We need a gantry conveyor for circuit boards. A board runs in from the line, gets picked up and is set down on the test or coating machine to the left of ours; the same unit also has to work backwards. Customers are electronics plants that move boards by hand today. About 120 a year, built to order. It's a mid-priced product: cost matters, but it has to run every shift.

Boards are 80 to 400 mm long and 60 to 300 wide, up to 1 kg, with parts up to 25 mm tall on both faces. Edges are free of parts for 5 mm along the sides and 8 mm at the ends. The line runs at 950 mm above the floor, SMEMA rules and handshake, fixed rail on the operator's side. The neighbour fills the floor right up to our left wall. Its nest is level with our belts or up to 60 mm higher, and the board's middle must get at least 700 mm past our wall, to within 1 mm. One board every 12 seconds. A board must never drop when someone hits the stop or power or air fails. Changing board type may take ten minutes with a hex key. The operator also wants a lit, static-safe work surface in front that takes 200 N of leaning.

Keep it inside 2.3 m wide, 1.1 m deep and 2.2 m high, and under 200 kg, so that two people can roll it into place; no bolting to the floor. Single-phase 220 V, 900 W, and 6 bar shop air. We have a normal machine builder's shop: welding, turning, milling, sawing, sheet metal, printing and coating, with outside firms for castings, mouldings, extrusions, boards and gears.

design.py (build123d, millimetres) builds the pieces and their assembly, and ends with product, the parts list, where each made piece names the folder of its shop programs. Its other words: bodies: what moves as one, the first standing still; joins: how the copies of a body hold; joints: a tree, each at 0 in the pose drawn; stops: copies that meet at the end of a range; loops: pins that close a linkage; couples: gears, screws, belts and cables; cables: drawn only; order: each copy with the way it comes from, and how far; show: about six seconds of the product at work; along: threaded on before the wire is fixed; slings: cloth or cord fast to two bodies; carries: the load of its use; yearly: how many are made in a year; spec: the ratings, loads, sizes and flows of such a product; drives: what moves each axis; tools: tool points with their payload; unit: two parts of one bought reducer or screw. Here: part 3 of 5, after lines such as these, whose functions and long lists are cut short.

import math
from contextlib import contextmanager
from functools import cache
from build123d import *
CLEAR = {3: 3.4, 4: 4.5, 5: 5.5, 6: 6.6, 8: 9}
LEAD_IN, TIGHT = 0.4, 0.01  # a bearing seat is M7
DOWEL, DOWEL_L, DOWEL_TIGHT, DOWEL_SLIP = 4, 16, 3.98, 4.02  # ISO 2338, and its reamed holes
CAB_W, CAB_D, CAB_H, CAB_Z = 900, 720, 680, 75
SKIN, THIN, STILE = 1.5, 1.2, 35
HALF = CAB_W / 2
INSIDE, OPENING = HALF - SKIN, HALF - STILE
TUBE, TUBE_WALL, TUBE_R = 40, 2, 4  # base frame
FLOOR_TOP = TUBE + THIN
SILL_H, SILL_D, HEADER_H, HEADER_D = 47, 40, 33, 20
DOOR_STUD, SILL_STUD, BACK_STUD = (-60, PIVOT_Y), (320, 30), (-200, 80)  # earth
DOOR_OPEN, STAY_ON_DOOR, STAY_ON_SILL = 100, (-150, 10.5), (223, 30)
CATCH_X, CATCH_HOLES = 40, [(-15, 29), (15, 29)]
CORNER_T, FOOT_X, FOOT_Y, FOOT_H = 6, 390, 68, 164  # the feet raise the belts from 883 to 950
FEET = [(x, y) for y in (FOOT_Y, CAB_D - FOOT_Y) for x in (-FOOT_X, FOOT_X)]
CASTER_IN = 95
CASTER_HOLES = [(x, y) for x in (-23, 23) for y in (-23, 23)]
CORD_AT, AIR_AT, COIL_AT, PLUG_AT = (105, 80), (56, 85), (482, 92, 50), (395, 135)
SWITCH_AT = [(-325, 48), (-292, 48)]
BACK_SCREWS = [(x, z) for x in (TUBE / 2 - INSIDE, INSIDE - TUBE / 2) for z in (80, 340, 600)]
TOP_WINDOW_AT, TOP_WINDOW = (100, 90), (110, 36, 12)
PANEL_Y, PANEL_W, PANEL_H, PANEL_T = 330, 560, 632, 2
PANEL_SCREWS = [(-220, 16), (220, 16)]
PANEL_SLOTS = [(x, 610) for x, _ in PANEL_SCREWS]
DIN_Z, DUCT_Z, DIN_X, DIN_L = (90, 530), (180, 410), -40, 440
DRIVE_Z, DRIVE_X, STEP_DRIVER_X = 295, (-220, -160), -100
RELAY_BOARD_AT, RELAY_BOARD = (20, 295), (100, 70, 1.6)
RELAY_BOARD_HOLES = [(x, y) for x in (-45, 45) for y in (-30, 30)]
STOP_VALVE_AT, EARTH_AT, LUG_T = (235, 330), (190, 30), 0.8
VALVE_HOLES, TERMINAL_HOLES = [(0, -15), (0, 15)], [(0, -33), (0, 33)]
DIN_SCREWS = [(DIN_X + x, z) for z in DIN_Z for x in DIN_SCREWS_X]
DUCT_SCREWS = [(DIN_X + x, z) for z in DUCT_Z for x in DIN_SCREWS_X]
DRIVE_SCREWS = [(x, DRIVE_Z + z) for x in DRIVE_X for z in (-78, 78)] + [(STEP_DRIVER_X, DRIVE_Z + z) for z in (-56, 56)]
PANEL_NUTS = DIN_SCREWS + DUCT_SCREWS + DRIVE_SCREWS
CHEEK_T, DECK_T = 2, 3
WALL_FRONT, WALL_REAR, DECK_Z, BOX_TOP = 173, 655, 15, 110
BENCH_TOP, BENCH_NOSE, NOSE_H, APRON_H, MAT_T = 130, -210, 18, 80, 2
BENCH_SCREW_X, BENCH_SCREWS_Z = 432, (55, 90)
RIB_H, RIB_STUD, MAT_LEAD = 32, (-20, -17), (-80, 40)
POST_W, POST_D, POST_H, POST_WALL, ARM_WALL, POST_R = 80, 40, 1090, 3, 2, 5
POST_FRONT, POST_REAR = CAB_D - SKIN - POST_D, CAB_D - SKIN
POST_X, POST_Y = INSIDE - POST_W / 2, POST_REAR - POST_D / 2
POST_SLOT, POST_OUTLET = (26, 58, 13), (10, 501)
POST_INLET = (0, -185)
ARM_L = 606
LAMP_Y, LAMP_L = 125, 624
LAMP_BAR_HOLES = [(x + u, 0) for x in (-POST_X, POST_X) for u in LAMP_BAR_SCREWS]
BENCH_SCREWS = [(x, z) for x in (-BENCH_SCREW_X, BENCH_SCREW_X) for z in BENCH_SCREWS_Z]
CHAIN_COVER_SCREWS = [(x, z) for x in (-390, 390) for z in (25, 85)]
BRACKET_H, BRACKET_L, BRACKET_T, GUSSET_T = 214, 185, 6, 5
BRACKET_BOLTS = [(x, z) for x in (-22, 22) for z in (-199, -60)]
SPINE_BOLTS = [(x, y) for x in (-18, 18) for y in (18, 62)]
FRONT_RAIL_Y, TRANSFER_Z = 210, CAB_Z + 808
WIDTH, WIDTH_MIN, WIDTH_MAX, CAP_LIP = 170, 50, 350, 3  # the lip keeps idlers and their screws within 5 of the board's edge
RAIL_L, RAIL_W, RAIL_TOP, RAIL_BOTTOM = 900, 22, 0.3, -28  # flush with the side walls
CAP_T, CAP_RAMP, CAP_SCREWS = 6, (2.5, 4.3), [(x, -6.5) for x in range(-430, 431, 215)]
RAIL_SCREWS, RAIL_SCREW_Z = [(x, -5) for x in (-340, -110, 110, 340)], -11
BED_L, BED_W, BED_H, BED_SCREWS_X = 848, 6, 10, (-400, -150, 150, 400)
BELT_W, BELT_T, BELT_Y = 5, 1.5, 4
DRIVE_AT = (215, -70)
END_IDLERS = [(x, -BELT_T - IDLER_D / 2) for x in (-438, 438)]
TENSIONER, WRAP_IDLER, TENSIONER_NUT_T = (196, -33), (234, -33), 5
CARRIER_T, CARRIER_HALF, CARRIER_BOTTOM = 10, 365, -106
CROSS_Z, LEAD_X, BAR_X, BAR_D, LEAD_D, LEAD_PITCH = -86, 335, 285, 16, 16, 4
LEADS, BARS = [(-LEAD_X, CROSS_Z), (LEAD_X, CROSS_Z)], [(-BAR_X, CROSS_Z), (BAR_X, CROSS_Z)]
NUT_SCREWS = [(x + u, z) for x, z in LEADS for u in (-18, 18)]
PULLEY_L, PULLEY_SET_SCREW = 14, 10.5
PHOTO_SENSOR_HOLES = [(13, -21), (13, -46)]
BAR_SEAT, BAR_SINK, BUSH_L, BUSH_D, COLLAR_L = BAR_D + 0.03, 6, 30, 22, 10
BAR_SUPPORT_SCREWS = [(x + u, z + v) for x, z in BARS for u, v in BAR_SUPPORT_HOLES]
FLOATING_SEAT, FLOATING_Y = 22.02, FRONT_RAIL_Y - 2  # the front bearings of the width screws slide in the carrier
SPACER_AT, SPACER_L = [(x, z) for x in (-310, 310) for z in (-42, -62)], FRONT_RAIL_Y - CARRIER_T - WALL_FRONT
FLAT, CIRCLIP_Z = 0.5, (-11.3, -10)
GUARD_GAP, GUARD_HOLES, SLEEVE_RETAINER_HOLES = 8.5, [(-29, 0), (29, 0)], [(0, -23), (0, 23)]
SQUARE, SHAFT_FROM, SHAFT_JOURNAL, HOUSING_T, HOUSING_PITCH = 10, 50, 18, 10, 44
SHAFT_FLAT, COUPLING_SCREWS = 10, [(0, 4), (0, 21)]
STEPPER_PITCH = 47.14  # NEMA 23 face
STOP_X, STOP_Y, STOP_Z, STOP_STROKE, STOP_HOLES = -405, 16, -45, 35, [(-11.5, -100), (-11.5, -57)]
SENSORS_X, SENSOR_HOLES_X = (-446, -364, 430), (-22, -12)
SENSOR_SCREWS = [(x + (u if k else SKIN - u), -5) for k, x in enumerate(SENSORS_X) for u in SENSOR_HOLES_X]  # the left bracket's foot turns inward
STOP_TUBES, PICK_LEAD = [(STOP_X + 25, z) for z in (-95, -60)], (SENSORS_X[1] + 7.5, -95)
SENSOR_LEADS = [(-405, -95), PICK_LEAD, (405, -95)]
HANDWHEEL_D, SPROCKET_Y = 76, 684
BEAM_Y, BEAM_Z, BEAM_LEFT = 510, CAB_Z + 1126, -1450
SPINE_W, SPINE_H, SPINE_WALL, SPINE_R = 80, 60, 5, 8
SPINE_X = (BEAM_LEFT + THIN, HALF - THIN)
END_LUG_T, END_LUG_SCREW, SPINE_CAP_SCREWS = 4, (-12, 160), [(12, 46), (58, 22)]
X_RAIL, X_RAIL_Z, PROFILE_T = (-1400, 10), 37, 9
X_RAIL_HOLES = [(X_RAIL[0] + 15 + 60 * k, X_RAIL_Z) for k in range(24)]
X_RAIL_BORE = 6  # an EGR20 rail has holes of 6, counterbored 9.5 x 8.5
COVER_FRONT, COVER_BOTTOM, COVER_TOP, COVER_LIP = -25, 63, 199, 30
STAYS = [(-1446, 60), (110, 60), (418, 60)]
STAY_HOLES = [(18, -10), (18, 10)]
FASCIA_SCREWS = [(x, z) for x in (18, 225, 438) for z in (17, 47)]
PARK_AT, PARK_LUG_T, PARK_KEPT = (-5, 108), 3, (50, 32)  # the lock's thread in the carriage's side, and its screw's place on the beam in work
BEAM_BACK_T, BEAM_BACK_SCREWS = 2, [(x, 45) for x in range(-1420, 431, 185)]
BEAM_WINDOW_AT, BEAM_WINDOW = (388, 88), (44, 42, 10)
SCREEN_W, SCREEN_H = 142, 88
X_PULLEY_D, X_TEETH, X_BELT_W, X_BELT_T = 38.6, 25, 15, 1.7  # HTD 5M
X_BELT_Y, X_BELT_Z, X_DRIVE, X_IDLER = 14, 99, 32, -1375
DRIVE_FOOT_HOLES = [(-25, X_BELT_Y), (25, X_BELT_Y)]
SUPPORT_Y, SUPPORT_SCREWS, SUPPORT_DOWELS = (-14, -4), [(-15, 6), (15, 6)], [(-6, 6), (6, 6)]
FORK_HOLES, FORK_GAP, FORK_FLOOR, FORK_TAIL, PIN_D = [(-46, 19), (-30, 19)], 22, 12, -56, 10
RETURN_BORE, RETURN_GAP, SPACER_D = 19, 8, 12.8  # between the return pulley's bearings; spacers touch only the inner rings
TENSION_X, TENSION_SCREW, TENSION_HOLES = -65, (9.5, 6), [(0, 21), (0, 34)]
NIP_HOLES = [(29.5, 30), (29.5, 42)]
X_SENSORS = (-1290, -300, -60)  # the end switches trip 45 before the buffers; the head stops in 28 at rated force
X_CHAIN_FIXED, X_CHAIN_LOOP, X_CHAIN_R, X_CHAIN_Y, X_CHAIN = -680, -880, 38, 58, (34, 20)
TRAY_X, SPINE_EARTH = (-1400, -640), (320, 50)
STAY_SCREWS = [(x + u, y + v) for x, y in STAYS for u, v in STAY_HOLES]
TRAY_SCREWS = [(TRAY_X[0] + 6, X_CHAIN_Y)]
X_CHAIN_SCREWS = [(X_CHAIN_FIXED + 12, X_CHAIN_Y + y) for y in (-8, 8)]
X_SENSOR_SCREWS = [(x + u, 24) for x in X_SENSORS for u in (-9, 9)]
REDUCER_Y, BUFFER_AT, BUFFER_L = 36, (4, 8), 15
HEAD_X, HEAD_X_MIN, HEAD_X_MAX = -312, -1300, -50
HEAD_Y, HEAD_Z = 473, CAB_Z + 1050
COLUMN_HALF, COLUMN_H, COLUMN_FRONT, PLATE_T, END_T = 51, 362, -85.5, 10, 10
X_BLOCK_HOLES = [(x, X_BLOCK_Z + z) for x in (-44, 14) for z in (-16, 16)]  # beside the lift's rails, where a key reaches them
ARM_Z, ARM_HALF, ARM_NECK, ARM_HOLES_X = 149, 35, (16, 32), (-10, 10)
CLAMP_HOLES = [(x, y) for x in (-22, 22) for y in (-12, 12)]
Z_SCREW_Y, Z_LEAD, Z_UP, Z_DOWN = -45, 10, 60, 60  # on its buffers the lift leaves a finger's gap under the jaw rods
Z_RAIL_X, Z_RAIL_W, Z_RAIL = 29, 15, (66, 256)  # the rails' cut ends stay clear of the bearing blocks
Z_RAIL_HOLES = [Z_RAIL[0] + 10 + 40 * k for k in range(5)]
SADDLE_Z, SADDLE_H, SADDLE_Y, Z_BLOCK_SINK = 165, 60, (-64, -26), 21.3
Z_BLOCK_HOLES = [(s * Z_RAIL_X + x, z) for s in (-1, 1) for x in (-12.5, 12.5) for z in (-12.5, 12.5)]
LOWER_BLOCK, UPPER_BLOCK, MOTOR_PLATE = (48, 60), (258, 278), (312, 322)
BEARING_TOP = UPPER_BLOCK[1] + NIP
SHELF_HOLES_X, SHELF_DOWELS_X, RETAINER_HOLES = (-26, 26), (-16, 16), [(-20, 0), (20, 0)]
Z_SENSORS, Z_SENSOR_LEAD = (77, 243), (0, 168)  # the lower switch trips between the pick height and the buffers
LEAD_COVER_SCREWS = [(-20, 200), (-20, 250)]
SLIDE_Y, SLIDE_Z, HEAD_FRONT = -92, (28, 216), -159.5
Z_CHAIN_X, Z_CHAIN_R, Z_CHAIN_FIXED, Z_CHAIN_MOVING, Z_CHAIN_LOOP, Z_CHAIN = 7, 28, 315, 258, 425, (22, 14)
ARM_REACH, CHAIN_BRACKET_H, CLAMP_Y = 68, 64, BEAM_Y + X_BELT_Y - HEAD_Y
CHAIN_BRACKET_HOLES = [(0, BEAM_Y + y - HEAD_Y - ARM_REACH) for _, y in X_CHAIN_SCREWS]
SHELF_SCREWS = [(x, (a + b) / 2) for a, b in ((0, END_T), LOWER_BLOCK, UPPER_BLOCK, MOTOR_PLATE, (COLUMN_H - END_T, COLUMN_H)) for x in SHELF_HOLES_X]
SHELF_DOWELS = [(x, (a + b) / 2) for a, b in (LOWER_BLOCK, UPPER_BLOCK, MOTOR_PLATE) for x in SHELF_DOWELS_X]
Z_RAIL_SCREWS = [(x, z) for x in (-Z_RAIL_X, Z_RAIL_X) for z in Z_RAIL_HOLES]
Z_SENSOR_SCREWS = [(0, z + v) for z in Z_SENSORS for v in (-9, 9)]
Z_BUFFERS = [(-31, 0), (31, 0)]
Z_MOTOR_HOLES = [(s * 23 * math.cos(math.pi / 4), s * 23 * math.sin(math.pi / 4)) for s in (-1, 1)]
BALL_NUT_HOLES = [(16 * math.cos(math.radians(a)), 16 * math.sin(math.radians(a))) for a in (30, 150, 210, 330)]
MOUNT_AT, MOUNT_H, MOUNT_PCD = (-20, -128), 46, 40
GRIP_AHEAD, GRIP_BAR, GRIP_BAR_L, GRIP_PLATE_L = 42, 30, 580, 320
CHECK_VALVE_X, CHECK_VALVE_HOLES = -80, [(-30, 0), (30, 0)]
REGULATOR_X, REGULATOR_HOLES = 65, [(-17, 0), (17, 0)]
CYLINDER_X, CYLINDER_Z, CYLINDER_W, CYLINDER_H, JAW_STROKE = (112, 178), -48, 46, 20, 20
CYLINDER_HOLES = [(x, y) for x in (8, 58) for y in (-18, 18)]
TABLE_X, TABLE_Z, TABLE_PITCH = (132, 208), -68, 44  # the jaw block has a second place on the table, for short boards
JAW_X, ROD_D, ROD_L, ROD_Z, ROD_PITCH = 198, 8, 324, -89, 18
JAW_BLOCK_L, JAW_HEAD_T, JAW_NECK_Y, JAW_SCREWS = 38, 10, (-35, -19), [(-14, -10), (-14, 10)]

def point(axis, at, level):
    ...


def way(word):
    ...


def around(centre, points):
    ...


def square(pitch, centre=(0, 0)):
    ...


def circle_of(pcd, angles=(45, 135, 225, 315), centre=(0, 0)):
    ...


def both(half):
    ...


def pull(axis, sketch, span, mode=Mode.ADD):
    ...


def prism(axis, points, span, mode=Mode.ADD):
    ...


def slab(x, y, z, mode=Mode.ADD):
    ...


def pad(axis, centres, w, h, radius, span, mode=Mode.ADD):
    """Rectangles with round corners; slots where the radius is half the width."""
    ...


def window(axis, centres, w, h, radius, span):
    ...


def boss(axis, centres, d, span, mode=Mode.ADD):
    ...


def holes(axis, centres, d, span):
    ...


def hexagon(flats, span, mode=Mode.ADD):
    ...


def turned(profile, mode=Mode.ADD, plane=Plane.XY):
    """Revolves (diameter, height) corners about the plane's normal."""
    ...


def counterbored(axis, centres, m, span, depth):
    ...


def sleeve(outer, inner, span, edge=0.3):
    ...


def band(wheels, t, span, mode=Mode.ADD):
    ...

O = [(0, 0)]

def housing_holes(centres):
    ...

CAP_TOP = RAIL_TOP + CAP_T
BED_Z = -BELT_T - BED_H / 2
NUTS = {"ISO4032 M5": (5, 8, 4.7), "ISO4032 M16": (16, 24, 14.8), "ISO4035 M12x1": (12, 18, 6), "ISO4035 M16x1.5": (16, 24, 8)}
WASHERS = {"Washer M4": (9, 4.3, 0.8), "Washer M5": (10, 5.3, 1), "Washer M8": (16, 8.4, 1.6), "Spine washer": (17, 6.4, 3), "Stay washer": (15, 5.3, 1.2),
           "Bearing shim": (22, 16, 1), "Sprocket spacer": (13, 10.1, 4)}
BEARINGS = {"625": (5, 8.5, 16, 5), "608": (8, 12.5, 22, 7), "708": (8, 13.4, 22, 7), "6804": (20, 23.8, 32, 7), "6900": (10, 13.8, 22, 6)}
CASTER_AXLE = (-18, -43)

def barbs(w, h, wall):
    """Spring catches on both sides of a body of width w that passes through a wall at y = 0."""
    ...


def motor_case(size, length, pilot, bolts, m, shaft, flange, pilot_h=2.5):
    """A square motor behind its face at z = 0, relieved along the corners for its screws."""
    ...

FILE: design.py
# Bought units of the beam

def guide_rail(axis, span, w, h, bolts, m, sink):
    """A profile rail on the plane y = 0, standing toward -y."""
    half = [(w / 2, 0), (w / 2, -0.5 * h), (w / 2 - 1.5, -0.65 * h), (w / 2, -0.8 * h), (w / 2, -h)]
    section = half + [(-u, y) for u, y in half[::-1]]
    prism(axis, section if axis == "Z" else [(y, u) for u, y in section], span)
    counterbored("Y", bolts, m, (-h, 0), sink)


def guide_block(axis, length, w, high, gap, rail_w, rail_h):
    side = rail_w / 2 + 0.05
    half = [(w / 2, -high), (w / 2, -gap), (side, -gap), (side, -0.5 * rail_h), (side - 1.5, -0.65 * rail_h), (side, -0.8 * rail_h), (side, -rail_h - 0.05)]
    section = half + [(-u, y) for u, y in half[::-1]]
    prism(axis, section if axis == "Z" else [(y, u) for u, y in section], both(length / 2))


@cache
def make_x_rail():
    bolts, high = around((0, -X_RAIL_Z), X_RAIL_HOLES), 15.5
    with BuildPart() as p:
        guide_rail("X", X_RAIL, 20, high, bolts, 5, 8.5)
        holes("Y", bolts, X_RAIL_BORE, (-high, 0))
    return p.part


@cache
def make_x_block():
    with BuildPart() as p:
        guide_block("X", 50, 42, 28, 6, 20, 15.5)
        holes("Y", [(0, z) for z in both(16)], 5, (-28, -21))
    return p.part


@cache
def make_z_rail():
    with BuildPart() as p:
        guide_rail("Z", Z_RAIL, Z_RAIL_W, 10, [(0, z) for z in Z_RAIL_HOLES], 3, 4.5)
    return p.part


@cache
def make_z_block():
    with BuildPart() as p:
        guide_block("Z", 58.8, 32, 16, 4, Z_RAIL_W, 10)
        holes("Y", square(25), 3, (-16, -12))
    return p.part


def toothed_rim():
    boss("Z", O, X_PULLEY_D, both(9))
    holes("Z", circle_of(X_PULLEY_D - 1.2, [360 * k / X_TEETH for k in range(X_TEETH)]), 3.1, both(9))
    for s in (-1, 1):
        boss("Z", O, 45, (s * 9, s * 10))


@cache
def make_x_pulley():
    shoulder = SUPPORT_Y[1] - X_BELT_Y
    with BuildPart() as p:
        toothed_rim()
        turned([(0, shoulder - 8), (19, shoulder - 8), (20 + TIGHT, shoulder - 7.5), (20 + TIGHT, shoulder), (23, shoulder), (23, 0), (0, 0)])
        holes("Z", O, 14, (-14, 10))
        slab(both(2.5), (-9.3, 0), (-12, 10), Mode.SUBTRACT)  # keyway DIN 6885, 5 x 5
        holes("Y", O, 4, (0, -X_PULLEY_D / 2))
    return p.part


@cache
def make_return_pulley():
    bore, step = 22 - TIGHT, RETURN_GAP / 2
    with BuildPart() as p:
        toothed_rim()
        turned([(0, -10), (bore, -10), (bore, -step), (RETURN_BORE, -step), (RETURN_BORE, step), (bore, step), (bore, 10), (0, 10)], Mode.SUBTRACT)
    return p.part


@cache
def make_x_belt():
    """An open length whose ends meet under the clamp; drawn closed and without its teeth"""
    with BuildPart() as p:
        band([(x, 0, X_PULLEY_D / 2) for x in (X_IDLER, X_DRIVE)], X_BELT_T, both(X_BELT_W / 2))
    return p.part


REDUCER_L = 78


@cache
def make_reducer():
    with BuildPart() as p:
        boss("Z", O, 40, (-3, 0))
        boss("Z", O, 60, (0, 56))
        pad("Z", O, 61, 61, 4, (56, REDUCER_L))
        turned([(0, -3), (17.1, -3), (17.1, 17.9), (45, 17.9), (45, 38.1), (28.1, 38.1), (28.1, 74), (50, 74), (50, REDUCER_L), (0, REDUCER_L)], Mode.SUBTRACT)
        holes("Z", circle_of(52), 5, (0, 10))
        holes("Z", circle_of(70), 5, (REDUCER_L - 12, REDUCER_L))
    return p.part


@cache
def make_reducer_output():
    with BuildPart() as p:
        turned([(0, -35), (14, -35), (14, -5), (17, -5), (17, 18), (44, 18), (44, 38), (16.4, 38), (16.4, 24), (0, 24)])
        slab(both(2.5), (-9, 0), (-32.5, -7.5))
    return p.part


@cache
def make_reducer_input():
    with BuildPart() as p:
        turned([(0, 24.4), (16, 24.4), (16, 38.4), (28, 38.4), (28, 73), (14, 73), (14, 48), (0, 48)])
        slab(both(2.5), (-9.3, 0), (48, 73), Mode.SUBTRACT)
    return p.part


@cache
def make_x_motor():
    with BuildPart() as p:
        motor_case(60, 88, 50, circle_of(70), 5, 14, 7)
        boss("Z", O, 54, (88, 112))
        pad("X", [(0, 70), (0, 100)], 18, 16, 2, (20, 40))
    return p.part


@cache
def make_limit_switch():
    with BuildPart() as p:
        pad("Z", O, 28, 10, 1, (0, 6))
        counterbored("Z", [(x, 0) for x in both(9)], 3, (6, 0), 3.2)
    return p.part


def cable_chain(size, radius, legs, pitch):
    """The loop lies round the origin, and both legs run toward +x. The pinned links are drawn as one piece"""
    (w, h), far = size, max(legs) + 4 * radius
    turns = round(math.pi * radius / pitch)
    links = [Pos(x, s * radius) * Rot(0, 0, 90 - 90 * s) for s, leg in zip((-1, 1), legs) for x in range(pitch, int(leg) - 8, pitch)]
    links += [Rot(0, 0, 180 * k / turns) * Pos(0, radius) for k in range(turns + 1)]
    band([(x, 0, radius - h / 2) for x in (0, far)], h, both(w / 2))
    band([(x, 0, radius - h / 2 + 1.2) for x in (0, far)], h - 2.4, both(w / 2 - 1.5), Mode.SUBTRACT)
    for s, leg in zip((-1, 1), legs):
        slab((leg, 2 * far), both(w), (0, 2 * s * radius), Mode.SUBTRACT)
    with BuildSketch() as gaps:
        with Locations(*links):
            Polygon((-0.3, 1.6 - h / 2), (0.3, 1.6 - h / 2), (1.2, h / 2 + 1), (-1.2, h / 2 + 1), align=None)
    pull("Y", gaps.sketch, both(w), Mode.SUBTRACT)


@cache
def make_x_chain():
    (w, h), legs = X_CHAIN, (X_CHAIN_FIXED - X_CHAIN_LOOP, HEAD_X - 12 - X_CHAIN_LOOP)
    with BuildPart() as p:
        cable_chain(X_CHAIN, X_CHAIN_R, legs, 28)
        for leg, z in zip(legs, (-X_CHAIN_R - h / 2, X_CHAIN_R - h / 2)):
            slab((leg, leg + 20), both(w / 2), (z, z + 2))
            holes("Z", [(leg + 12, y) for y in both(8)], CLEAR[4], (z, z + 2))
    return p.part


@cache
def make_z_chain():
    (w, h), legs = Z_CHAIN, (Z_CHAIN_LOOP - Z_CHAIN_FIXED, Z_CHAIN_LOOP - Z_CHAIN_MOVING)
    with BuildPart() as p:
        cable_chain(Z_CHAIN, Z_CHAIN_R, legs, 18)
        for leg, z in zip(legs, (-Z_CHAIN_R - h / 2, Z_CHAIN_R + h / 2 - 2)):
            slab((leg, leg + 18), both(w / 2), (z, z + 2))
            holes("Z", [(leg + 12, y) for y in both(4.5)], CLEAR[3], (z, z + 2))
    return p.part


@cache
def make_touchscreen():
    with BuildPart() as p:
        pad("Y", O, SCREEN_W, SCREEN_H, 4, (-5, 0))
        pad("Y", O, SCREEN_W - 9.4, SCREEN_H - 9.4, 1, (0, 24))
        barbs(SCREEN_W - 9.4, 20, THIN)
        window("Y", [(0, 3)], 102, 58, 0, (-5, -3))
        window("Y", [(0, 3)], 112, 68, 2, (-5, -4.2))
        holes("Y", [(62, z) for z in (-2, 11, 24)], 4, (-5, -4.4))  # pilot lights
    return p.part


@cache
def make_screen_glass():
    with BuildPart() as p:
        pad("Y", [(0, 3)], 102, 58, 0, (-4, -3))
    return p.part


@cache
def make_button_body():
    with BuildPart() as p:
        turned([(0, -42), (20, -42), (20, -14), (22, -14), (22, 0), (30, 0), (29, 10), (0, 10)])
    return p.part


@cache
def make_start_lens():
    with BuildPart() as p:
        turned([(0, 10), (24, 10), (24, 16, 2), (0, 16)])
    return p.part


@cache
def make_stop_mushroom():
    with BuildPart() as p:
        turned([(0, 10), (22, 10), (22, 17), (40, 19), (40, 28, 3), (18, 31), (14, 31), (11, 29.5), (0, 29.5)])
    return p.part


# Bought units of the head and the gripper

@cache
def make_z_motor():
    with BuildPart() as p:
        motor_case(40, 70, 30, Z_MOTOR_HOLES, 4, 8, 5)
        pad("Y", [(0, 54)], 16, 16, 2, (20, 30))
    return p.part


@cache
def make_z_motor_section(length):
    """The brake's or the encoder's housing."""
    with BuildPart() as p:
        pad("Z", O, 40, 40, 4, (0, length))
        window("Z", square(42.5), 18, 18, 4, (0, length))
    return p.part


@cache
def make_ball_screw():
    low, high = LOWER_BLOCK[1], BEARING_TOP - 14
    with BuildPart() as p:
        turned([(0, low - 10), (8, low - 10), (8, low), (12, low), (12, high), (8, high), (8, high + 21), (6, high + 21), (6, high + 32), (0, high + 32)])
    return p.part


@cache
def make_ball_nut():
    with BuildPart() as p:
        turned([(12.1, -8), (40, -8), (40, 0), (24, 0), (24, 35), (12.1, 35)])
        slab(both(30), both(15), both(40), Mode.INTERSECT)
        holes("Z", BALL_NUT_HOLES, CLEAR[4], (-8, 0))
    return p.part


@cache
def make_coupling(bore, set_screws=False):
    with BuildPart() as p:
        turned([(0, 0), (20, 0), (20, 9), (17, 9), (17, 14), (20, 14), (20, 25), (0, 25)])
        holes("Z", O, bore, (0, 10.5))
        holes("Z", O, 8, (10.5, 25))
        if set_screws:
            holes("Y", COUPLING_SCREWS, 4, (0, -10))
    return p.part


@cache
def make_head_terminal():
    with BuildPart() as p:
        slab(both(14), (-3, 0), both(38))
        slab(both(14), (-18, 0), both(28))
        window("Y", [(x, z) for x in both(7) for z in range(-20, 21, 10)], 7, 7, 0, (-18, -14))
        holes("Y", TERMINAL_HOLES, CLEAR[3], (-3, 0))
    return p.part


PISTONS, PORTS = [(y, 0) for y in both(9)], [(x, 0) for x in (11, 55)]
TABLE_HOLES = [q for back in (0, TABLE_PITCH) for q in around((JAW_X - CYLINDER_X[0] - back, 0), JAW_SCREWS)]


def table_guide(gap):
    """The section of the slide table's ball guide."""
    half = [(5 + gap, -CYLINDER_H / 2), (5 + gap, -12), (4 + gap, -13), (5 + gap, -14), (5 + gap, -16 - gap)]
    return half + [(-y, z) for y, z in half[::-1]]


@cache
def make_jaw_cylinder():
    length = CYLINDER_X[1] - CYLINDER_X[0]
    with BuildPart() as p:
        pad("X", O, CYLINDER_W, CYLINDER_H, 1, (0, length))
        prism("X", table_guide(0), (0, length))
        holes("X", PISTONS, 12, (20, 28 + JAW_STROKE))
        holes("X", PISTONS, 6.1, (20, length))
        holes("Z", CYLINDER_HOLES, 4, (CYLINDER_H / 2, 2.8))
        for y in both(CYLINDER_W / 2):
            holes("Y", PORTS, 5, (y, y - math.copysign(5, y)))
    return p.part


@cache
def make_jaw_piston():
    """Both pistons, the end plate and the table."""
    (start, end), under = (x - CYLINDER_X[0] for x in TABLE_X), TABLE_Z - CYLINDER_Z
    with BuildPart() as p:
        prism("Y", [(start, under), (end, under), (end, 9), (end - 8, 9), (end - 8, -10.5), (start, -10.5)], both(CYLINDER_W / 2))
        prism("X", table_guide(0.05), (start, end - 8), Mode.SUBTRACT)
        boss("X", PISTONS, 6, (20 + JAW_STROKE, end))
        boss("X", PISTONS, 11.9, (20 + JAW_STROKE, 28 + JAW_STROKE))
        holes("Z", TABLE_HOLES, 4, (under, under + 8))
    return p.part


@cache
def make_flow_control():
    with BuildPart() as p:
        turned([(0, -4), (5, -4), (5, 0), (10, 0), (10, 14), (6, 14), (6, 21), (0, 21)])
        boss("Y", [(0, 8)], 9, (0, 16))
    return p.part


@cache
def make_check_valve():
    with BuildPart() as p:
        pad("X", [(0, 14)], 28, 28, 2, both(44))
        counterbored("Z", CHECK_VALVE_HOLES, 5, (28, 0), 23.5)
    return p.part


@cache
def make_grip_regulator():
    with BuildPart() as p:
        pad("Z", O, 50, 24, 3, (0, 24))
        turned([(0, 24), (18, 24), (18, 46, 2), (0, 46)])
        counterbored("Z", REGULATOR_HOLES, 5, (24, 0), 19.5)
    return p.part


@cache
def make_sensor_gland():
    with BuildPart() as p:
        turned([(0, -5), (6, -5), (6, 0), (7, 0), (7, 4), (8.5, 4), (8.5, 9), (6, 11), (0, 11)])
        hexagon(8, (0, 3))
        holes("Z", O, 3, (-5, 11))
    return p.part


@cache
def make_board_sensor():
    with BuildPart() as p:
        sleeve(12, 0, (-24, 26), 0.5)
    return p.part


# Where each copy lies, on which body, and how it gets there

AT, STANDARD, LUGS, BODIES, JOINS, ORDER = {}, {}, {}, {"frame": []}, [], []
benches = [ORDER]

CABINET, TOP, PANEL = Pos(0, 0, CAB_Z), Pos(0, 0, CAB_Z + CAB_H), Pos(0, PANEL_Y, CAB_Z + FLOOR_TOP)
REAR_RAIL_Y = FRONT_RAIL_Y + WIDTH + 2 * CAP_LIP
CROSS, FRONT, REAR = (Pos(0, y, TRANSFER_Z) for y in (0, FRONT_RAIL_Y, REAR_RAIL_Y))
LAMP = TOP * Pos(0, LAMP_Y, POST_H - POST_D)
BEAM, HEAD = Pos(0, BEAM_Y, BEAM_Z), Pos(HEAD_X, HEAD_Y, HEAD_Z)
LIFT, MOUNT = HEAD * Pos(0, Z_SCREW_Y, 0), HEAD * Pos(*MOUNT_AT, SLIDE_Z[0] - PLATE_T)
GRIP = MOUNT * Pos(0, -GRIP_AHEAD, -MOUNT_H - PLATE_T)


def facing(datum, word, points, level):
    """Places whose own z axis points that way."""
    return [datum * Plane(point(word[1], at, level), x_dir=way("+Y" if word[1] == "X" else "+X"), z_dir=way(word)).location for at in points]


def route(come, travel):
    """The way in: from a side, or a list of moves from the place outward."""
    if isinstance(come, list):
        return {"path": come}
    return {"in_place": come} if come == "wound" else {"from": way(come) if isinstance(come, str) else come, "travel": travel}


def put(name, places, come="own", travel=60, body="frame"):
    """Adds copies and their steps. They come along their own z axis ("own"), against it ("under"), or by a route."""
    steps, copies = {}, []
    for at in places if isinstance(places, list) else [places]:
        AT.setdefault(name, []).append(at)
        copies.append(f"{name}-{len(AT[name])}")
        side = tuple(round(c) * (1 if come == "own" else -1) for c in Plane(at).z_dir) if come in ("own", "under") else come
        steps.setdefault(str(side), {"put": [], **route(side, travel)})["put"].append(copies[-1])
    BODIES.setdefault(body, []).extend(copies)
    benches[-1].extend(steps.values())
    return copies


def screws(name, size, places, body="frame", then=()):
    """then: the further moves that lead from the screw's hole to the outside."""
    STANDARD[name], out = size, int(size.rpartition("x")[2]) + 2
    if not then:
        return put(name, places, "own", out, body)
    return [put(name, at, [tuple(round(c) * out for c in Plane(at).z_dir), *then], body=body)[0] for at in places]


def nuts(name, size, places, body="frame", travel=25, come="own"):
    STANDARD[name] = size
    return put(name, places, come, travel, body)

def washers(name, places, body="frame"):
    """Lays them on, and gives the places on top of them."""
    put(name, places, travel=25, body=body)
    return [at * Pos(0, 0, WASHERS[name][2]) for at in places]


@contextmanager
def group(name, come, travel=200):
    """What is put in here is built aside, and then fitted as one."""
    benches.append([])
    yield
    steps = benches.pop()
    benches[-1] += [{"group": name, "steps": steps}, {"put": ["@" + name], **route(come, travel)}]


@contextmanager
def unit(come, travel=60):
    """The parts of one bought unit go in together."""
    benches.append([])
    yield
    steps = benches.pop()
    benches[-1].append({"put": [copy for step in steps for copy in step["put"]], **route(come, travel)})


def join(kind, these, those):
    """Joins copies in pairs, or each of them to a single one."""
    JOINS.extend([a, b, kind] for a, b in zip(these, those * len(these) if len(those) == 1 else those))
    return these


def bearing(size, at, come, inner_body, outer_body, travel=30):
    with unit(come, travel):
        return put(f"Bearing {size} inner", at, body=inner_body), put(f"Bearing {size} outer", at, body=outer_body)


def clinch(m, places, sheet, body="frame"):
    join("press", put(f"Clinch nut M{m}", places, travel=8, body=body), sheet)


def rivet_nuts(m, places, tubes):
    join("crimp", put(f"Rivet nut M{m}", places, travel=25), [tube for tube in tubes for _ in range(len(places) // len(tubes))])


def dowels(faces, piece, body="frame"):
    join("press", put("Dowel", [face * Pos(0, 0, -DOWEL_L / 2) for face in faces], travel=DOWEL_L, body=body), piece)


def studs(faces, t, sheet, body="frame", name="Earth stud"):
    join("press", put(name, [face * Pos(0, 0, -t) for face in faces], "under", 18, body), sheet)


def lugs(key, face, angles, body="frame", nut=True):
    """Ring lugs on a masked spot, over a serrated washer."""
    put("Earth lock washer", face, travel=12, body=body)
    LUGS[key] = [face * Pos(0, 0, 0.6 + LUG_T * k) * Rot(0, 0, angle) for k, angle in enumerate(angles)]
    for at in LUGS[key]:
        put("Earth lug", at, travel=12, body=body)
    top = face * Pos(0, 0, 0.6 + LUG_T * len(angles))
    return nuts("Earth nut", "ISO4032 M5", top, body, 12) if nut else screws("Earth screw", "ISO4762 M5x8", top)


SILL_STUDS = facing(CABINET, "+Z", [(x, SILL_STUD[1]) for x in both(SILL_STUD[0])], SILL_H)
POST_TOPS = [TOP * Pos(x, POST_Y, POST_H - POST_D / 2) for x in both(POST_X)]


def build_frame():
    """One weldment: MIG on tubes and plates, TIG stitches on sheet. Clinch parts are pressed into the loose sheets first."""
    middle = TUBE / 2
    long = put("Base tube long", [CABINET * Pos(0, y, middle) for y in (SKIN + middle, CAB_D - SKIN - middle)], "+Z")
    short = put("Base tube short", [CABINET * Pos(x, CAB_D / 2, middle) * Rot(0, 0, 90) for x in both(INSIDE - middle)], "+Z")
    for tube in long:
        join("weld", short, [tube])
    plates = put("Corner plate", [CABINET * Pos(x, y, -CORNER_T / 2) * Rot(180 * (y > FOOT_Y), 180 * (x < 0), 0) for x, y in FEET], "-Z")
    join("weld", plates, short * 2)
    join("weld", plates, [long[0], long[0], long[1], long[1]])
    join("weld", put("Weld nut", facing(CABINET, "+Z", FEET, 0)), plates)
    with group("floor", "+Z"):
        floor = put("Cabinet floor", CABINET * Pos(0, 0, TUBE))
        clinch(5, facing(CABINET, "-Z", around((0, PANEL_Y), PANEL_SCREWS), TUBE), floor)
    join("weld", long + short, floor)
    posts = join("weld", put("Post left", POST_TOPS[0]) + put("Post right", POST_TOPS[1]), floor)
    insets = put("Side inset left", CABINET * Pos(THIN / 2 - INSIDE, 0, 0), "-X") + put("Side inset right", CABINET * Pos(INSIDE - THIN / 2, 0, 0), "+X")
    sides = put("Side panel left", CABINET * Pos(-HALF, CAB_D / 2, 0) * Rot(0, 0, 180), "-X") + put("Side panel right", CABINET * Pos(HALF, CAB_D / 2, 0), "+X")
    join("weld", join("weld", sides, short), posts)
    join("weld", join("weld", insets, floor), sides)
    with group("sill", "-Y"):
        sill = put("Door sill", CABINET)
        clinch(3, facing(CABINET, "-Z", [q for x in both(CATCH_X) for q in around((x, 0), CATCH_HOLES)], SILL_H - SKIN), sill)
        studs(SILL_STUDS, SKIN, sill)
        studs(facing(CABINET, "+Z", [(x, STAY_ON_SILL[1]) for x in both(STAY_ON_SILL[0])], SILL_H), SKIN, sill, name="Stay stud")
    join("weld", sides + long[:1], sill)
    with group("top", "+Z"):
        top = put("Cabinet top", TOP)
        clinch(5, facing(PANEL, "-Y", PANEL_SLOTS, -SKIN), top)
    join("weld", sides, top)
    with group("deck", "-Y", 100):
        deck = put("Deck", TOP)
        clinch(4, facing(CROSS, "-Y", housing_holes(LEADS + [DRIVE_AT]), WALL_REAR), deck)
    join("weld", posts, deck)
    cheeks = [put("Deck cheek", TOP * Pos(s * (HALF - CHEEK_T / 2), 0, 0), (s, 0, 0))[0] for s in (-1, 1)]
    join("weld", join("weld", cheeks, deck), sides)
    arms = join("weld", put("Lamp arm", POST_TOPS, "-Y"), posts)
    join("weld", put("Arm cap", [at * Pos(0, POST_D / 2 - ARM_L, 0) for at in POST_TOPS], "-Y"), arms)

    rivet_nuts(8, facing(Pos(), "-Y", [q for x in both(POST_X) for q in around((x, BEAM_Z), BRACKET_BOLTS)], POST_FRONT), posts)
    rivet_nuts(4, facing(CABINET, "+Y", sorted(BACK_SCREWS + around((0, CAB_H), CHAIN_COVER_SCREWS)), POST_REAR), posts)
    rivet_nuts(5, facing(LAMP, "-Z", LAMP_BAR_HOLES, 0), arms)
    join("snap", put("Post grommet", facing(TOP, "-Y", around((POST_X, 0), [POST_INLET, POST_OUTLET]), POST_FRONT)), posts[1:])
    join("snap", put("Top grommet", TOP * Pos(*TOP_WINDOW_AT, 0)), top)
    join("snap", put("Deck grommet", facing(CROSS, "+Y", SENSOR_LEADS + STOP_TUBES, WALL_FRONT)), deck)


def build_cabinet():
    """The machine stands on its feet; the casters hang clear and are drawn rigid"""
    casters = [CABINET * Pos(x - math.copysign(CASTER_IN, x), y, -CORNER_T) for x, y in FEET]
    for at in casters:
        with unit("-Z"):
            put("Caster fork", at)
            put("Caster wheel", facing(at, "+X", [CASTER_AXLE], 0))
    screws("Caster screw", "ISO4762 M6x10", [q for at in casters for q in facing(at, "-Z", CASTER_HOLES, -2.5)])
    for k, at in enumerate(FEET):
        with group(f"foot {k + 1}", "-Z", 110):
            put("Levelling foot", Pos(*at, 0))
            nuts("Foot nut", "ISO4032 M16", facing(CABINET, "+Z", [at], -CORNER_T - NUTS["ISO4032 M16"][2]), travel=120)
    put("Cord gland", facing(CABINET, "+X", [CORD_AT], INSIDE))
    nuts("Gland nut", "ISO4035 M16x1.5", facing(CABINET, "-X", [CORD_AT], INSIDE - THIN))
    put("Air inlet", facing(CABINET, "+X", [AIR_AT], INSIDE))
    nuts("Thin nut", "ISO4035 M12x1", facing(CABINET, "-X", [AIR_AT], INSIDE - THIN), come=[(-25, 0, 0), (0, 0, 60), (-120, 0, 0), (0, -300, 0)])
    lugs("left sill", SILL_STUDS[0], (90,))
    lugs("right sill", SILL_STUDS[1], (90, 140))


DEVICES_AT = [("Breaker", 140, 0), ("Line filter", 80, 0), ("Terminal row", -140, 0), ("Power supply", -220, 1), ("Fuse row", -180, 1), ("Controller", -80, 1),
              ("Stop monitor", 20, 1), ("Contactor", 80, 1), ("Contactor", 140, 1)]


def build_electrics():
    def front(points, stack=0):
        return facing(PANEL, "-Y", points, -stack)

    def on_plate(x, z):
        return PANEL * Pos(x, 0, z)

    with group("electrical plate", "+Y", 600):
        plate = put("Electrical plate", PANEL)
        board_holes = around(RELAY_BOARD_AT, RELAY_BOARD_HOLES)
        join("press", put("Standoff", front(board_holes, -PANEL_T), "under"), plate)
        clinch(4, facing(PANEL, "+Y", PANEL_NUTS, PANEL_T), plate)
        clinch(3, front(around(STOP_VALVE_AT, VALVE_HOLES)), plate)
        studs(front([EARTH_AT]), PANEL_T, plate)
        lugs("plate", front([EARTH_AT])[0], (0, 180))
        put("DIN rail", [on_plate(DIN_X, z) for z in DIN_Z], "-Y")
        put("Wire duct", [on_plate(DIN_X, z) for z in DUCT_Z], "-Y")
        put("Servo drive", [on_plate(x, DRIVE_Z) for x in DRIVE_X], "-Y")
        put("Stepper driver", on_plate(STEP_DRIVER_X, DRIVE_Z), "-Y")
        screws("Panel screw", "ISO7380 M4x8", front(DIN_SCREWS, 1) + front(DUCT_SCREWS, 1.5) + front(DRIVE_SCREWS, 3))
        put("Solenoid valve", on_plate(*STOP_VALVE_AT) * Pos(0, PANEL_T, 0) * Rot(0, 0, 180), "+Y")
        screws("Valve screw", "ISO4762 M3x35", facing(PANEL, "+Y", around(STOP_VALVE_AT, VALVE_HOLES), PANEL_T + 27))
        put("Relay board", front([RELAY_BOARD_AT], 8))
        screws("Cover screw", "ISO7380 M3x8", front(board_holes, 8 + RELAY_BOARD[2]))
        for name, x, row in DEVICES_AT:
            join("snap", put(name, PANEL * Pos(x, -7.5, DIN_Z[row]), "-Y"), [f"DIN rail-{row + 1}"])
    screws("Plate screw", "ISO7380 M5x8", facing(PANEL, "+Z", PANEL_SCREWS, PANEL_T) + facing(PANEL, "+Y", PANEL_SLOTS, PANEL_T))


IDLERS = []  # joint, the body under it, its axis, its pulley and its belt


def build_idler(datum, side, at, body, belt):
    joint = f"idler {len(IDLERS) + 1}"
    (face,) = facing(datum, side, [at], 0)
    put("Idler spacer", face, body=body)
    with group(joint, side, 30):
        pulley = put("Idler", face, body=joint)
        join("press", bearing("625", face * Pos(0, 0, 1.5), side, body, joint)[1], pulley)
    if at == TENSIONER:
        out = way(side)[1]
        put("Tensioner nut", datum * Pos(at[0], -out * (CARRIER_T + TENSIONER_NUT_T / 2), at[1]), (0, -out, 0), 100, body)
        screws("Tensioner screw", "ISO4762 M5x25", face * Pos(0, 0, 6.5), body)
    else:
        put("Idler screw", face * Pos(0, 0, 6.5), travel=18, body=body)
    IDLERS.append((joint, body, tuple(face.position), pulley[0], belt))


def build_rail(name, datum, side, body, belt):
    """The wrap idlers, then the rail with its bed and end pulleys, then belt, guard and cap."""
    rail_at = datum * Rot(0, 0, 180 * (side == "-Y"))
    for at in (TENSIONER, WRAP_IDLER):
        build_idler(datum, side, at, body, belt)
    with group(name.lower(), "+Z", 100):
        put(name, rail_at, body=body)
        put("Belt bed", rail_at * Pos(0, 0, BED_Z), side, body=body)
        screws("Bed screw", "ISO10642 M3x12", facing(rail_at, "+Y", [(x, BED_Z) for x in BED_SCREWS_X], BED_W), body)
        if body == "frame":
            eyes = [datum * Pos(x, 0, RAIL_BOTTOM) for x in SENSORS_X]
            for k, at in enumerate(eyes):
                with group(f"sensor bracket {k + 1}", "-Z", 60):
                    clinch(3, facing(at, "-X", PHOTO_SENSOR_HOLES, 0), put("Sensor bracket" if k else "End sensor bracket", at))
            screws("Cover screw", "ISO7380 M3x8", facing(datum, "-Z", SENSOR_SCREWS, RAIL_BOTTOM - SKIN))
            put("Photo sensor", [at * Pos(SKIN, 0, 0) for at in eyes], "+Y")
            screws("Sensor screw", "ISO7380 M3x16", [q for at in eyes for q in facing(at, "+X", PHOTO_SENSOR_HOLES, SKIN + 12)])
        for at in END_IDLERS:
            build_idler(datum, side, at, body, belt)
    screws("Rail screw", "ISO4762 M4x25", facing(rail_at, "+Z", RAIL_SCREWS, RAIL_SCREW_Z), body)
    put("Edge belt", datum * Pos(0, way(side)[1] * BELT_Y, 0), "wound", body=body)
    posts, out = around(DRIVE_AT, GUARD_HOLES), way(side)[1]
    put("Guard spacer", facing(datum, side, posts, 0), body=body)
    put("Pulley guard", datum * Pos(0, out * (GUARD_GAP + SKIN / 2), 0), side, body=body)
    screws("Guard screw", "ISO7380 M4x16", facing(datum, side, posts, out * (GUARD_GAP + SKIN)), body)
    put("Guide cap", rail_at, "+Z", body=body)
    screws("Cap screw", "ISO10642 M4x16", facing(rail_at, "+Z", CAP_SCREWS, CAP_TOP), body)


def build_housing(name, side, at, level, size, shaft_body):
    (face,) = facing(CROSS, side, [at], level)
    with group(name, side, 220):
        housing = put("Bearing housing", face)
        inner, outer = bearing(size, face * Pos(0, 0, 7 - BEARINGS[size][3]), tuple(-c for c in way(side)), shaft_body, "frame")
        join("press", outer, housing)
        if BEARINGS[size][3] < 7:
            put("Bearing shim", face, "under")
    screws("Housing screw", "ISO4762 M4x16", washers("Washer M4", facing(face, "+Z", housing_holes(O), HOUSING_T)))
    return inner


def build_sides():
    with group("fixed side", "+Z"):
        put("Front carrier", FRONT)
        put("Carrier spacer", facing(FRONT, "-Y", SPACER_AT, -CARRIER_T))
        screws("Carrier screw", "ISO4762 M5x20", facing(FRONT, "+Y", SPACER_AT, 0))
        motor = facing(FRONT, "-Y", [DRIVE_AT], -CARRIER_T)
        with unit("-Y"):
            put("Belt motor", motor)
            put("Belt motor shaft", motor, body="belt drive")
        screws("Motor screw", "ISO4762 M4x12", facing(motor[0], "+Z", square(STEPPER_PITCH), 5))
        put("Drive pulley", facing(FRONT, "+Y", [DRIVE_AT], 0), body="belt drive")
        screws("Set screw M4", "ISO4026 M4x6", facing(FRONT, "+Z", [(DRIVE_AT[0], PULLEY_SET_SCREW)], DRIVE_AT[1] + 10 - FLAT), "belt drive")
        put("Shaft coupling", facing(FRONT, "+Y", [DRIVE_AT], PULLEY_L + 0.5), body="belt drive")
        stop = FRONT * Pos(STOP_X, STOP_Y, STOP_Z)
        with unit("+Y"):
            put("Stop cylinder", FRONT * Pos(STOP_X, 0, 0))
            put("Stop piston", stop, body="board stop")
        screws("Stop screw", "ISO4762 M3x40", facing(FRONT, "+Y", around((STOP_X, 0), STOP_HOLES), 2 * STOP_Y))
        put("Stop head", stop, body="board stop")
        build_rail("Front rail", FRONT, "+Y", "frame", "Edge belt-1")
    with group("moving side", "+Y"):
        carrier = put("Rear carrier", REAR, body="rear rail")
        join("press", put("Guide bush", facing(REAR, "+Y", BARS, 0), body="rear rail"), carrier)
        inner, outer = bearing("6804", facing(REAR, "+Y", [DRIVE_AT], 3), "+Y", "sleeve", "rear rail")
        join("press", outer, carrier)
        join("press", put("Sleeve pulley", facing(REAR, "-Y", [DRIVE_AT], 0), body="sleeve"), inner)
        (behind,) = facing(REAR, "+Y", [DRIVE_AT], CARRIER_T)
        join("snap", put("Circlip", behind, body="sleeve"), ["Sleeve pulley-1"])
        put("Sleeve retainer", behind, body="rear rail")
        screws("Panel screw", "ISO7380 M4x8", facing(behind, "+Z", SLEEVE_RETAINER_HOLES, 2), "rear rail")
        for name, at in zip(("Second nut", "Width nut"), LEADS):
            put(name, facing(REAR, "+Y", [at], 0), body="rear rail")
        screws("Nut screw", "ISO4762 M4x12", facing(REAR, "+Y", NUT_SCREWS, CARRIER_T + 5), "rear rail")
        build_rail("Rear rail", REAR, "-Y", "rear rail", "Edge belt-2")
        put("Guide bar", facing(FRONT, "+Y", BARS, -BAR_SINK), travel=300)
        for side, y in (("-Y", WIDTH_MIN - WIDTH - COLLAR_L / 2), ("+Y", WIDTH_MAX - WIDTH + BUSH_L + COLLAR_L / 2)):
            put("Stop collar", facing(REAR, "+Y", BARS, y), side, 120)
            screws("Set screw M5", "ISO4026 M5x6", facing(REAR, "+Z", [(x, y) for x, _ in BARS], CROSS_Z + BAR_D / 2 + 6))
        put("Bar support", facing(CROSS, "-Y", BARS, WALL_REAR), "under")
    screws("Bar screw", "ISO4762 M6x16", facing(FRONT, "-Y", BARS, -CARRIER_T))


def build_conveyor():
    with group("conveyor", "+Z"):
        build_sides()
    behind = WALL_REAR + DECK_T
    screws("Wall screw", "ISO4762 M5x12", facing(CROSS, "-Y", SPACER_AT, WALL_FRONT - DECK_T))
    screws("Wall screw", "ISO4762 M5x12", washers("Washer M5", facing(CROSS, "+Y", BAR_SUPPORT_SCREWS, behind)))

    shaft = put("Square shaft", facing(FRONT, "+Y", [DRIVE_AT], SHAFT_FROM), travel=520, body="belt drive")
    join("press", build_housing("shaft bearing", "+Y", DRIVE_AT, behind, "608", "belt drive"), shaft)
    screws("Set screw M4", "ISO4026 M4x6", facing(AT["Shaft coupling"][0], "-Y", COUPLING_SCREWS, FLAT - 10), "belt drive")
    for name, at in zip(("Second screw", "Width screw"), LEADS):
        body = name.lower()
        screw = put(name, facing(CROSS, "+Y", [at], 0), travel=780, body=body)
        join("press", bearing("6900", facing(CROSS, "-Y", [at], FLOATING_Y), "-Y", body, "frame", 260)[0], screw)
        join("press", build_housing(f"{body} bearing", "+Y", at, behind, "6900", body), screw)
        put("Sprocket spacer", facing(CROSS, "+Y", [at], behind + 7), body=body)
        put("Sprocket", facing(CROSS, "+Y", [at], SPROCKET_Y), body=body)
        screws("Set screw M5", "ISO4026 M5x6", facing(CROSS, "+Z", [(at[0], SPROCKET_Y - 9)], CROSS_Z + 11 - FLAT), body, [(0, 0, 15), (0, 100, 0)])
    put("Width chain", CROSS * Pos(0, SPROCKET_Y, CROSS_Z), "wound")
    put("Chain cover", TOP * Pos(0, POST_REAR, 0), "+Y")
    screws("Back screw", "ISO7380 M4x12", facing(TOP, "+Y", CHAIN_COVER_SCREWS, POST_REAR + THIN))


def build_bench():
    under = TOP * Pos(0, 0, BENCH_TOP - SKIN)
    stud = facing(under, "+Y", [RIB_STUD], SKIN)
    with group("bench", "-Y", 300):
        top, cheeks = put("Bench top", TOP * Pos(0, 0, BENCH_TOP)), []
        with group("rib", "-Z"):
            rib = join("weld", put("Bench rib", under), top)
            studs(stud, SKIN, rib)
        apron = join("weld", put("Bench apron", TOP, "-Z"), top)
        for name, s in (("Bench cheek left", -1), ("Bench cheek right", 1)):
            with group(name.lower(), (s, 0, 0)):
                cheeks += put(name, TOP * Pos(s * HALF, 0, 0))
                clinch(5, facing(TOP, "-Y", [(s * BENCH_SCREW_X, z) for z in BENCH_SCREWS_Z], WALL_FRONT - DECK_T - CHEEK_T), cheeks[-1:])
        join("weld", join("weld", cheeks, top), apron)
        lugs("bench", stud[0], (0, 180))
        mat = join("glue", put("Mat", TOP * Pos(0, 0, BENCH_TOP)), top)
        join("glue", put("Mat stud", facing(TOP, "-Z", [MAT_LEAD], BENCH_TOP), travel=150), mat)
        join("snap", put("Rocker switch", [TOP * Pos(x, 0, z) for x, z in SWITCH_AT], "-Y") + put("Apron bush", facing(CROSS, "-Y", LEADS[1:], 0)), apron)
    for at in BENCH_SCREWS:
        screws("Plate screw", "ISO7380 M5x8", facing(TOP, "+Y", [at], WALL_FRONT), then=[(math.copysign(120, at[0]), 0, 0)])
    put("Handwheel", facing(CROSS, "-Y", LEADS[1:], 0), travel=250, body="width screw")
    screws("Set screw M5", "ISO4026 M5x6", facing(CROSS, "-Z", [(LEAD_X, -10)], CROSS_Z - 11 + FLAT), "width screw")


def at_beam_ends(name):
    return put(name, BEAM * Pos(SPINE_X[0], 0, 0), "-X") + put(name, BEAM * Pos(SPINE_X[1] - END_LUG_T, 0, 0), "+X")


def build_beam():
    for x in both(POST_X):
        at = Pos(x, POST_FRONT, BEAM_Z)
        with group("left bracket" if x < 0 else "right bracket", "-Y"):
            back = put("Bracket back", at)
            top = join("weld", put("Bracket seat", at, "-Y"), back)
            gussets = put("Bracket gusset", [at * Pos(u, 0, 0) for u in both((POST_W - GUSSET_T) / 2)], "-Y")
            join("weld", join("weld", gussets, back), top)
        screws("Bracket bolt", "ISO4762 M8x25", washers("Washer M8", facing(at, "-Y", BRACKET_BOLTS, -BRACKET_T)))
    bolts = [q for x in both(POST_X) for q in around((x, 0), SPINE_BOLTS)]
    with group("spine", "-Y"):
        spine = put("Spine", BEAM)
        join("weld", at_beam_ends("Spine cap"), spine)
        rivet_nuts(6, facing(BEAM, "-Z", bolts, 0), spine)
        sheet = put("Beam back", BEAM * Pos(0, SPINE_W, 0), "+Y")
        join("snap", put("Beam grommet", facing(BEAM, "+Y", [BEAM_WINDOW_AT], SPINE_W + BEAM_BACK_T)), sheet)
        screws("Panel screw", "ISO7380 M4x8", facing(BEAM, "+Y", BEAM_BACK_SCREWS, SPINE_W + BEAM_BACK_T))
    screws("Spine bolt", "ISO4762 M6x25", washers("Spine washer", facing(BEAM, "-Z", bolts, -BRACKET_T)))
    put("X profile", BEAM, "-Y")
    rail = BEAM * Pos(0, -PROFILE_T, X_RAIL_Z)
    put("X rail", rail, "-Y")
    screws("X rail screw", "ISO4762 M5x25", facing(BEAM, "-Y", X_RAIL_HOLES, -PROFILE_T - 7))
    put("X block", [rail * Pos(HEAD_X + x, 0, 0) for x, _ in X_BLOCK_HOLES[::2]], "+X", 850, "carriage")
    put("Fascia", BEAM, "-Y")
    put("Park lug", BEAM, "-Y")
    screws("Lug screw", "ISO4762 M4x12", facing(BEAM, "-Y", FASCIA_SCREWS[:2], -2 - PARK_LUG_T))
    screws("Fascia screw", "ISO4762 M4x8", facing(BEAM, "-Y", FASCIA_SCREWS[2:], -2))
    screws("Park screw", "ISO4762 M5x40", facing(BEAM, "-Y", [PARK_KEPT], -2))

    (output,) = facing(BEAM, "+Y", [(X_DRIVE, X_BELT_Z)], REDUCER_Y)
    housing, fork = BEAM * Pos(X_DRIVE, 0, SPINE_H), BEAM * Pos(X_IDLER, 0, SPINE_H)
    with group("x drive", "+Z"):
        dowels(facing(housing, "-Y", SUPPORT_DOWELS, SUPPORT_Y[1]), put("Drive housing", housing))
        with unit("+Y"):
            put("Reducer", output)
            put("Reducer output", output, body="x pulley")
            put("Reducer input", output, body="x rotor")
        screws("Reducer screw", "ISO4762 M5x12", facing(output, "-Z", circle_of(52), -5))
        with unit("+Y"):
            put("X motor", output * Pos(0, 0, REDUCER_L))
            put("X motor shaft", output * Pos(0, 0, REDUCER_L), body="x rotor")
        screws("X motor screw", "ISO4762 M5x16", facing(output, "+Z", circle_of(70), REDUCER_L + 7))
        pulley = put("X pulley", output * Pos(0, 0, X_BELT_Y - REDUCER_Y), "-Y", body="x pulley")
        screws("Set screw M4", "ISO4026 M4x6", facing(BEAM, "+Z", [(X_DRIVE, X_BELT_Y)], X_BELT_Z + 15), "x pulley")
        with group("pulley support", "-Y", 30):
            support = put("Pulley support", housing)
            inner, outer = bearing("6804", facing(BEAM, "-Y", [(X_DRIVE, X_BELT_Z)], SUPPORT_Y[1]), "+Y", "x pulley", "frame")
            join("press", inner + outer, pulley + support)
        screws("Drive screw", "ISO4762 M5x20", facing(housing, "-Y", SUPPORT_SCREWS, SUPPORT_Y[0]))
        put("Buffer", facing(housing, "-X", [BUFFER_AT], -32))
    screws("Drive screw", "ISO4762 M5x20", facing(housing, "+Z", DRIVE_FOOT_HOLES, 12))
    (idler,) = facing(BEAM, "+Y", [(X_IDLER, X_BELT_Z)], X_BELT_Y)
    with group("x tensioner", "+Z"):
        put("Idler fork", fork)
        with group("return pulley", "+Z", 60):
            pulley = put("Return pulley", idler, body="return pulley")
            rings = [bearing("6900", idler * Pos(0, 0, -10), "-Y", "frame", "return pulley")]
            put("Bearing spacer", idler * Pos(0, 0, -RETURN_GAP / 2), "+Y", 30)
            rings.append(bearing("6900", idler * Pos(0, 0, RETURN_GAP / 2), "+Y", "frame", "return pulley"))
        put("Pulley spacer", [idler * Pos(0, 0, z) for z in (-11, 10)], "+Z")
        pin = put("Idler pin", idler * Pos(0, 0, -20))
        for inner, outer in rings:
            join("press", outer, pulley)
            join("press", inner, pin)
        screws("Set screw M4", "ISO4026 M4x6", facing(fork, "+Z", [(0, X_BELT_Y + 15)], 50))
        put("Buffer", facing(fork, "+X", [BUFFER_AT], 25))
    block = fork * Pos(TENSION_X, 0, 0)
    put("Tension block", block)
    screws("Drive screw", "ISO4762 M5x20", facing(block, "+Z", TENSION_HOLES, FORK_FLOOR) + washers("Washer M5", facing(fork, "+Z", FORK_HOLES, FORK_FLOOR)))
    screws("Tension screw", "ISO7380 M5x25", facing(block, "-X", [TENSION_SCREW], -5))
    put("Nip guard", [fork * Pos(25, 0, 0), housing * Pos(-34, 0, 0)], "-Y")
    screws("Cover screw", "ISO7380 M3x8", facing(fork, "+X", NIP_HOLES, 27) + facing(housing, "-X", NIP_HOLES, -34))
    lugs("spine", BEAM * Pos(*SPINE_EARTH, SPINE_H), (0,), nut=False)
    put("Limit switch", [BEAM * Pos(x, 24, SPINE_H) for x in X_SENSORS])
    screws("Switch screw", "ISO4762 M3x8", facing(BEAM, "+Z", X_SENSOR_SCREWS, SPINE_H + 2.8))
    put("Chain tray", BEAM * Pos(0, X_CHAIN_Y, SPINE_H))
    for k, at in enumerate(STAYS):
        with group(f"stay {k + 1}", "+Z"):
            clinch(4, facing(BEAM, "-Z", around(at, STAY_HOLES), COVER_TOP - THIN - 2), put("Cover stay", BEAM * Pos(*at, SPINE_H)))
    screws("Panel screw", "ISO7380 M4x8", facing(BEAM, "+Z", TRAY_SCREWS, SPINE_H + 1) + facing(BEAM, "+Z", STAY_SCREWS, SPINE_H + 2), then=[(0, 0, 80), (0, -200, 0)])


def build_head():
    def on_shelf(points, span):
        return [(x, z) for x, z in points if span[0] < z < span[1]]

    def pinned(name, span):
        piece = put(name, LIFT * Pos(0, 0, span[0]), body="carriage")
        dowels(facing(HEAD, "+Y", on_shelf(SHELF_DOWELS, span), -PLATE_T), piece, "carriage")
        return piece

    def shelf_screws(span):
        screws("Shelf screw", "ISO4762 M4x16", facing(HEAD, "+Y", on_shelf(SHELF_SCREWS, span), -4.5), "carriage")

    arm = HEAD * Pos(0, 0, ARM_Z)
    with group("carriage", "-Y"):
        put("Carriage plate", HEAD, body="carriage")
        put("Lead cover", HEAD, "+Y", body="carriage")
        screws("Cover screw", "ISO7380 M3x8", facing(HEAD, "+Y", LEAD_COVER_SCREWS, 1), "carriage")
        put("Belt arm", arm, "+Y", body="carriage")
        screws("Arm screw", "ISO4762 M5x16", facing(arm, "-Y", [(x, 0) for x in ARM_HOLES_X], -4.5), "carriage")
        with group("chain bracket", "+Y"):
            end = arm * Pos(0, ARM_REACH, 0)
            clinch(4, facing(end, "-Z", CHAIN_BRACKET_HOLES, CHAIN_BRACKET_H - 2), put("Chain bracket", end, body="carriage"), "carriage")
        screws("Panel screw", "ISO7380 M4x8", facing(arm, "+Y", [(x, 0) for x in both(8)], ARM_REACH + 2), "carriage")
    screws("X block screw", "ISO4762 M5x10", facing(HEAD, "-Y", X_BLOCK_HOLES, -4.5), "carriage")
    put("X belt", BEAM * Pos(0, X_BELT_Y, X_BELT_Z), "wound")
    put("Belt clamp", arm * Pos(0, CLAMP_Y, 5), [(0, 0, 10), (100, 0, 0), (0, -100, 0)], body="carriage")
    screws("Clamp screw", "ISO4762 M4x16", facing(arm, "+Z", around((0, CLAMP_Y), CLAMP_HOLES), 13), "carriage")
    put("X chain", BEAM * Pos(X_CHAIN_LOOP, X_CHAIN_Y, SPINE_H + 1 + X_CHAIN[1] / 2 + X_CHAIN_R), "+Z", 150)
    screws("Panel screw", "ISO7380 M4x8", facing(BEAM, "+Z", X_CHAIN_SCREWS, SPINE_H + 3))
    screws("Panel screw", "ISO7380 M4x8", facing(BEAM, "+Z", [(HEAD_X, y) for _, y in X_CHAIN_SCREWS], SPINE_H + 3 + 2 * X_CHAIN_R), "carriage")

    rails = [HEAD * Pos(x, -PLATE_T, 0) for x in both(Z_RAIL_X)]
    put("Z rail", rails, "-Y", body="carriage")
    screws("Z rail screw", "ISO4762 M3x12", facing(HEAD, "-Y", Z_RAIL_SCREWS, -PLATE_T - 5.5), "carriage")
    put("Z block", [at * Pos(0, 0, SADDLE_Z) for at in rails], "+Z", 220, "slide")
    put("Limit switch", [at * Rot(0, 0, 90) for at in facing(HEAD, "-Y", [(0, z) for z in Z_SENSORS], -PLATE_T)], body="carriage")
    screws("Switch screw", "ISO4762 M3x8", facing(HEAD, "-Y", Z_SENSOR_SCREWS, -PLATE_T - 2.8), "carriage")
    flange = LIFT * Pos(0, 0, SADDLE_Z - SADDLE_H / 2)
    with group("lift screw", "-Y"):
        with unit("+Z"):
            screw = put("Ball screw", LIFT, body="z screw")
            put("Ball nut", flange, body="slide")
        put("Saddle", LIFT * Pos(0, 0, SADDLE_Z), "+Z", 160, "slide")
        screws("Ball nut screw", "ISO4762 M4x16", facing(flange, "-Z", BALL_NUT_HOLES, -8), "slide")
        join("press", bearing("608", LIFT * Pos(0, 0, LOWER_BLOCK[1] - 7), "-Z", "z screw", "carriage")[0], screw)
        with group("lower block", "-Z", 40):
            pinned("Lower bearing block", LOWER_BLOCK)
            put("Buffer", facing(LIFT, "+Z", Z_BUFFERS, LOWER_BLOCK[1]), body="carriage")
        with group("upper bearing", "+Z", 60):
            block = pinned("Upper bearing block", UPPER_BLOCK)
            for depth in (14, 7):
                inner, outer = bearing("708", LIFT * Pos(0, 0, BEARING_TOP - depth), "+Z", "z screw", "carriage")
                join("press", inner + outer, screw + block)
            join("glue", put("Stop pad", facing(LIFT, "+Z", Z_BUFFERS, UPPER_BLOCK[0]), "under", body="carriage"), block)
        put("Screw lock nut", LIFT * Pos(0, 0, BEARING_TOP), body="z screw")
        put("Bearing retainer", LIFT * Pos(0, 0, BEARING_TOP), body="carriage")
        screws("Panel screw", "ISO7380 M4x8", facing(LIFT, "+Z", RETAINER_HOLES, BEARING_TOP + 2), "carriage")
        coupling = join("clamp", put("Coupling", LIFT * Pos(0, 0, BEARING_TOP + 8), body="z screw"), screw)
    shelf_screws((LOWER_BLOCK[0], UPPER_BLOCK[1]))
    screws("Z block screw", "ISO4762 M3x20", facing(HEAD, "-Y", around((0, SADDLE_Z), Z_BLOCK_HOLES), SADDLE_Y[0] + Z_BLOCK_SINK), "slide")
    with group("motor plate", "-Y", 100):
        pinned("Motor plate", MOTOR_PLATE)
    shelf_screws(MOTOR_PLATE)
    for name, z in (("Column foot", 0), ("Column cap", COLUMN_H - END_T)):
        put(name, LIFT * Pos(0, 0, z), "-Y", 100, "carriage")
        shelf_screws((z, z + END_T))
    motor = LIFT * Pos(0, 0, MOTOR_PLATE[1])
    with unit("+Z", 100):
        put("Z motor", motor, body="carriage")
        put("Z brake", motor * Pos(0, 0, 70), body="carriage")
        put("Z encoder", motor * Pos(0, 0, 82), body="carriage")
        join("clamp", coupling, put("Z motor shaft", motor, body="z screw"))
    screws("Motor screw", "ISO4762 M4x12", facing(motor, "+Z", Z_MOTOR_HOLES, 5), "carriage")
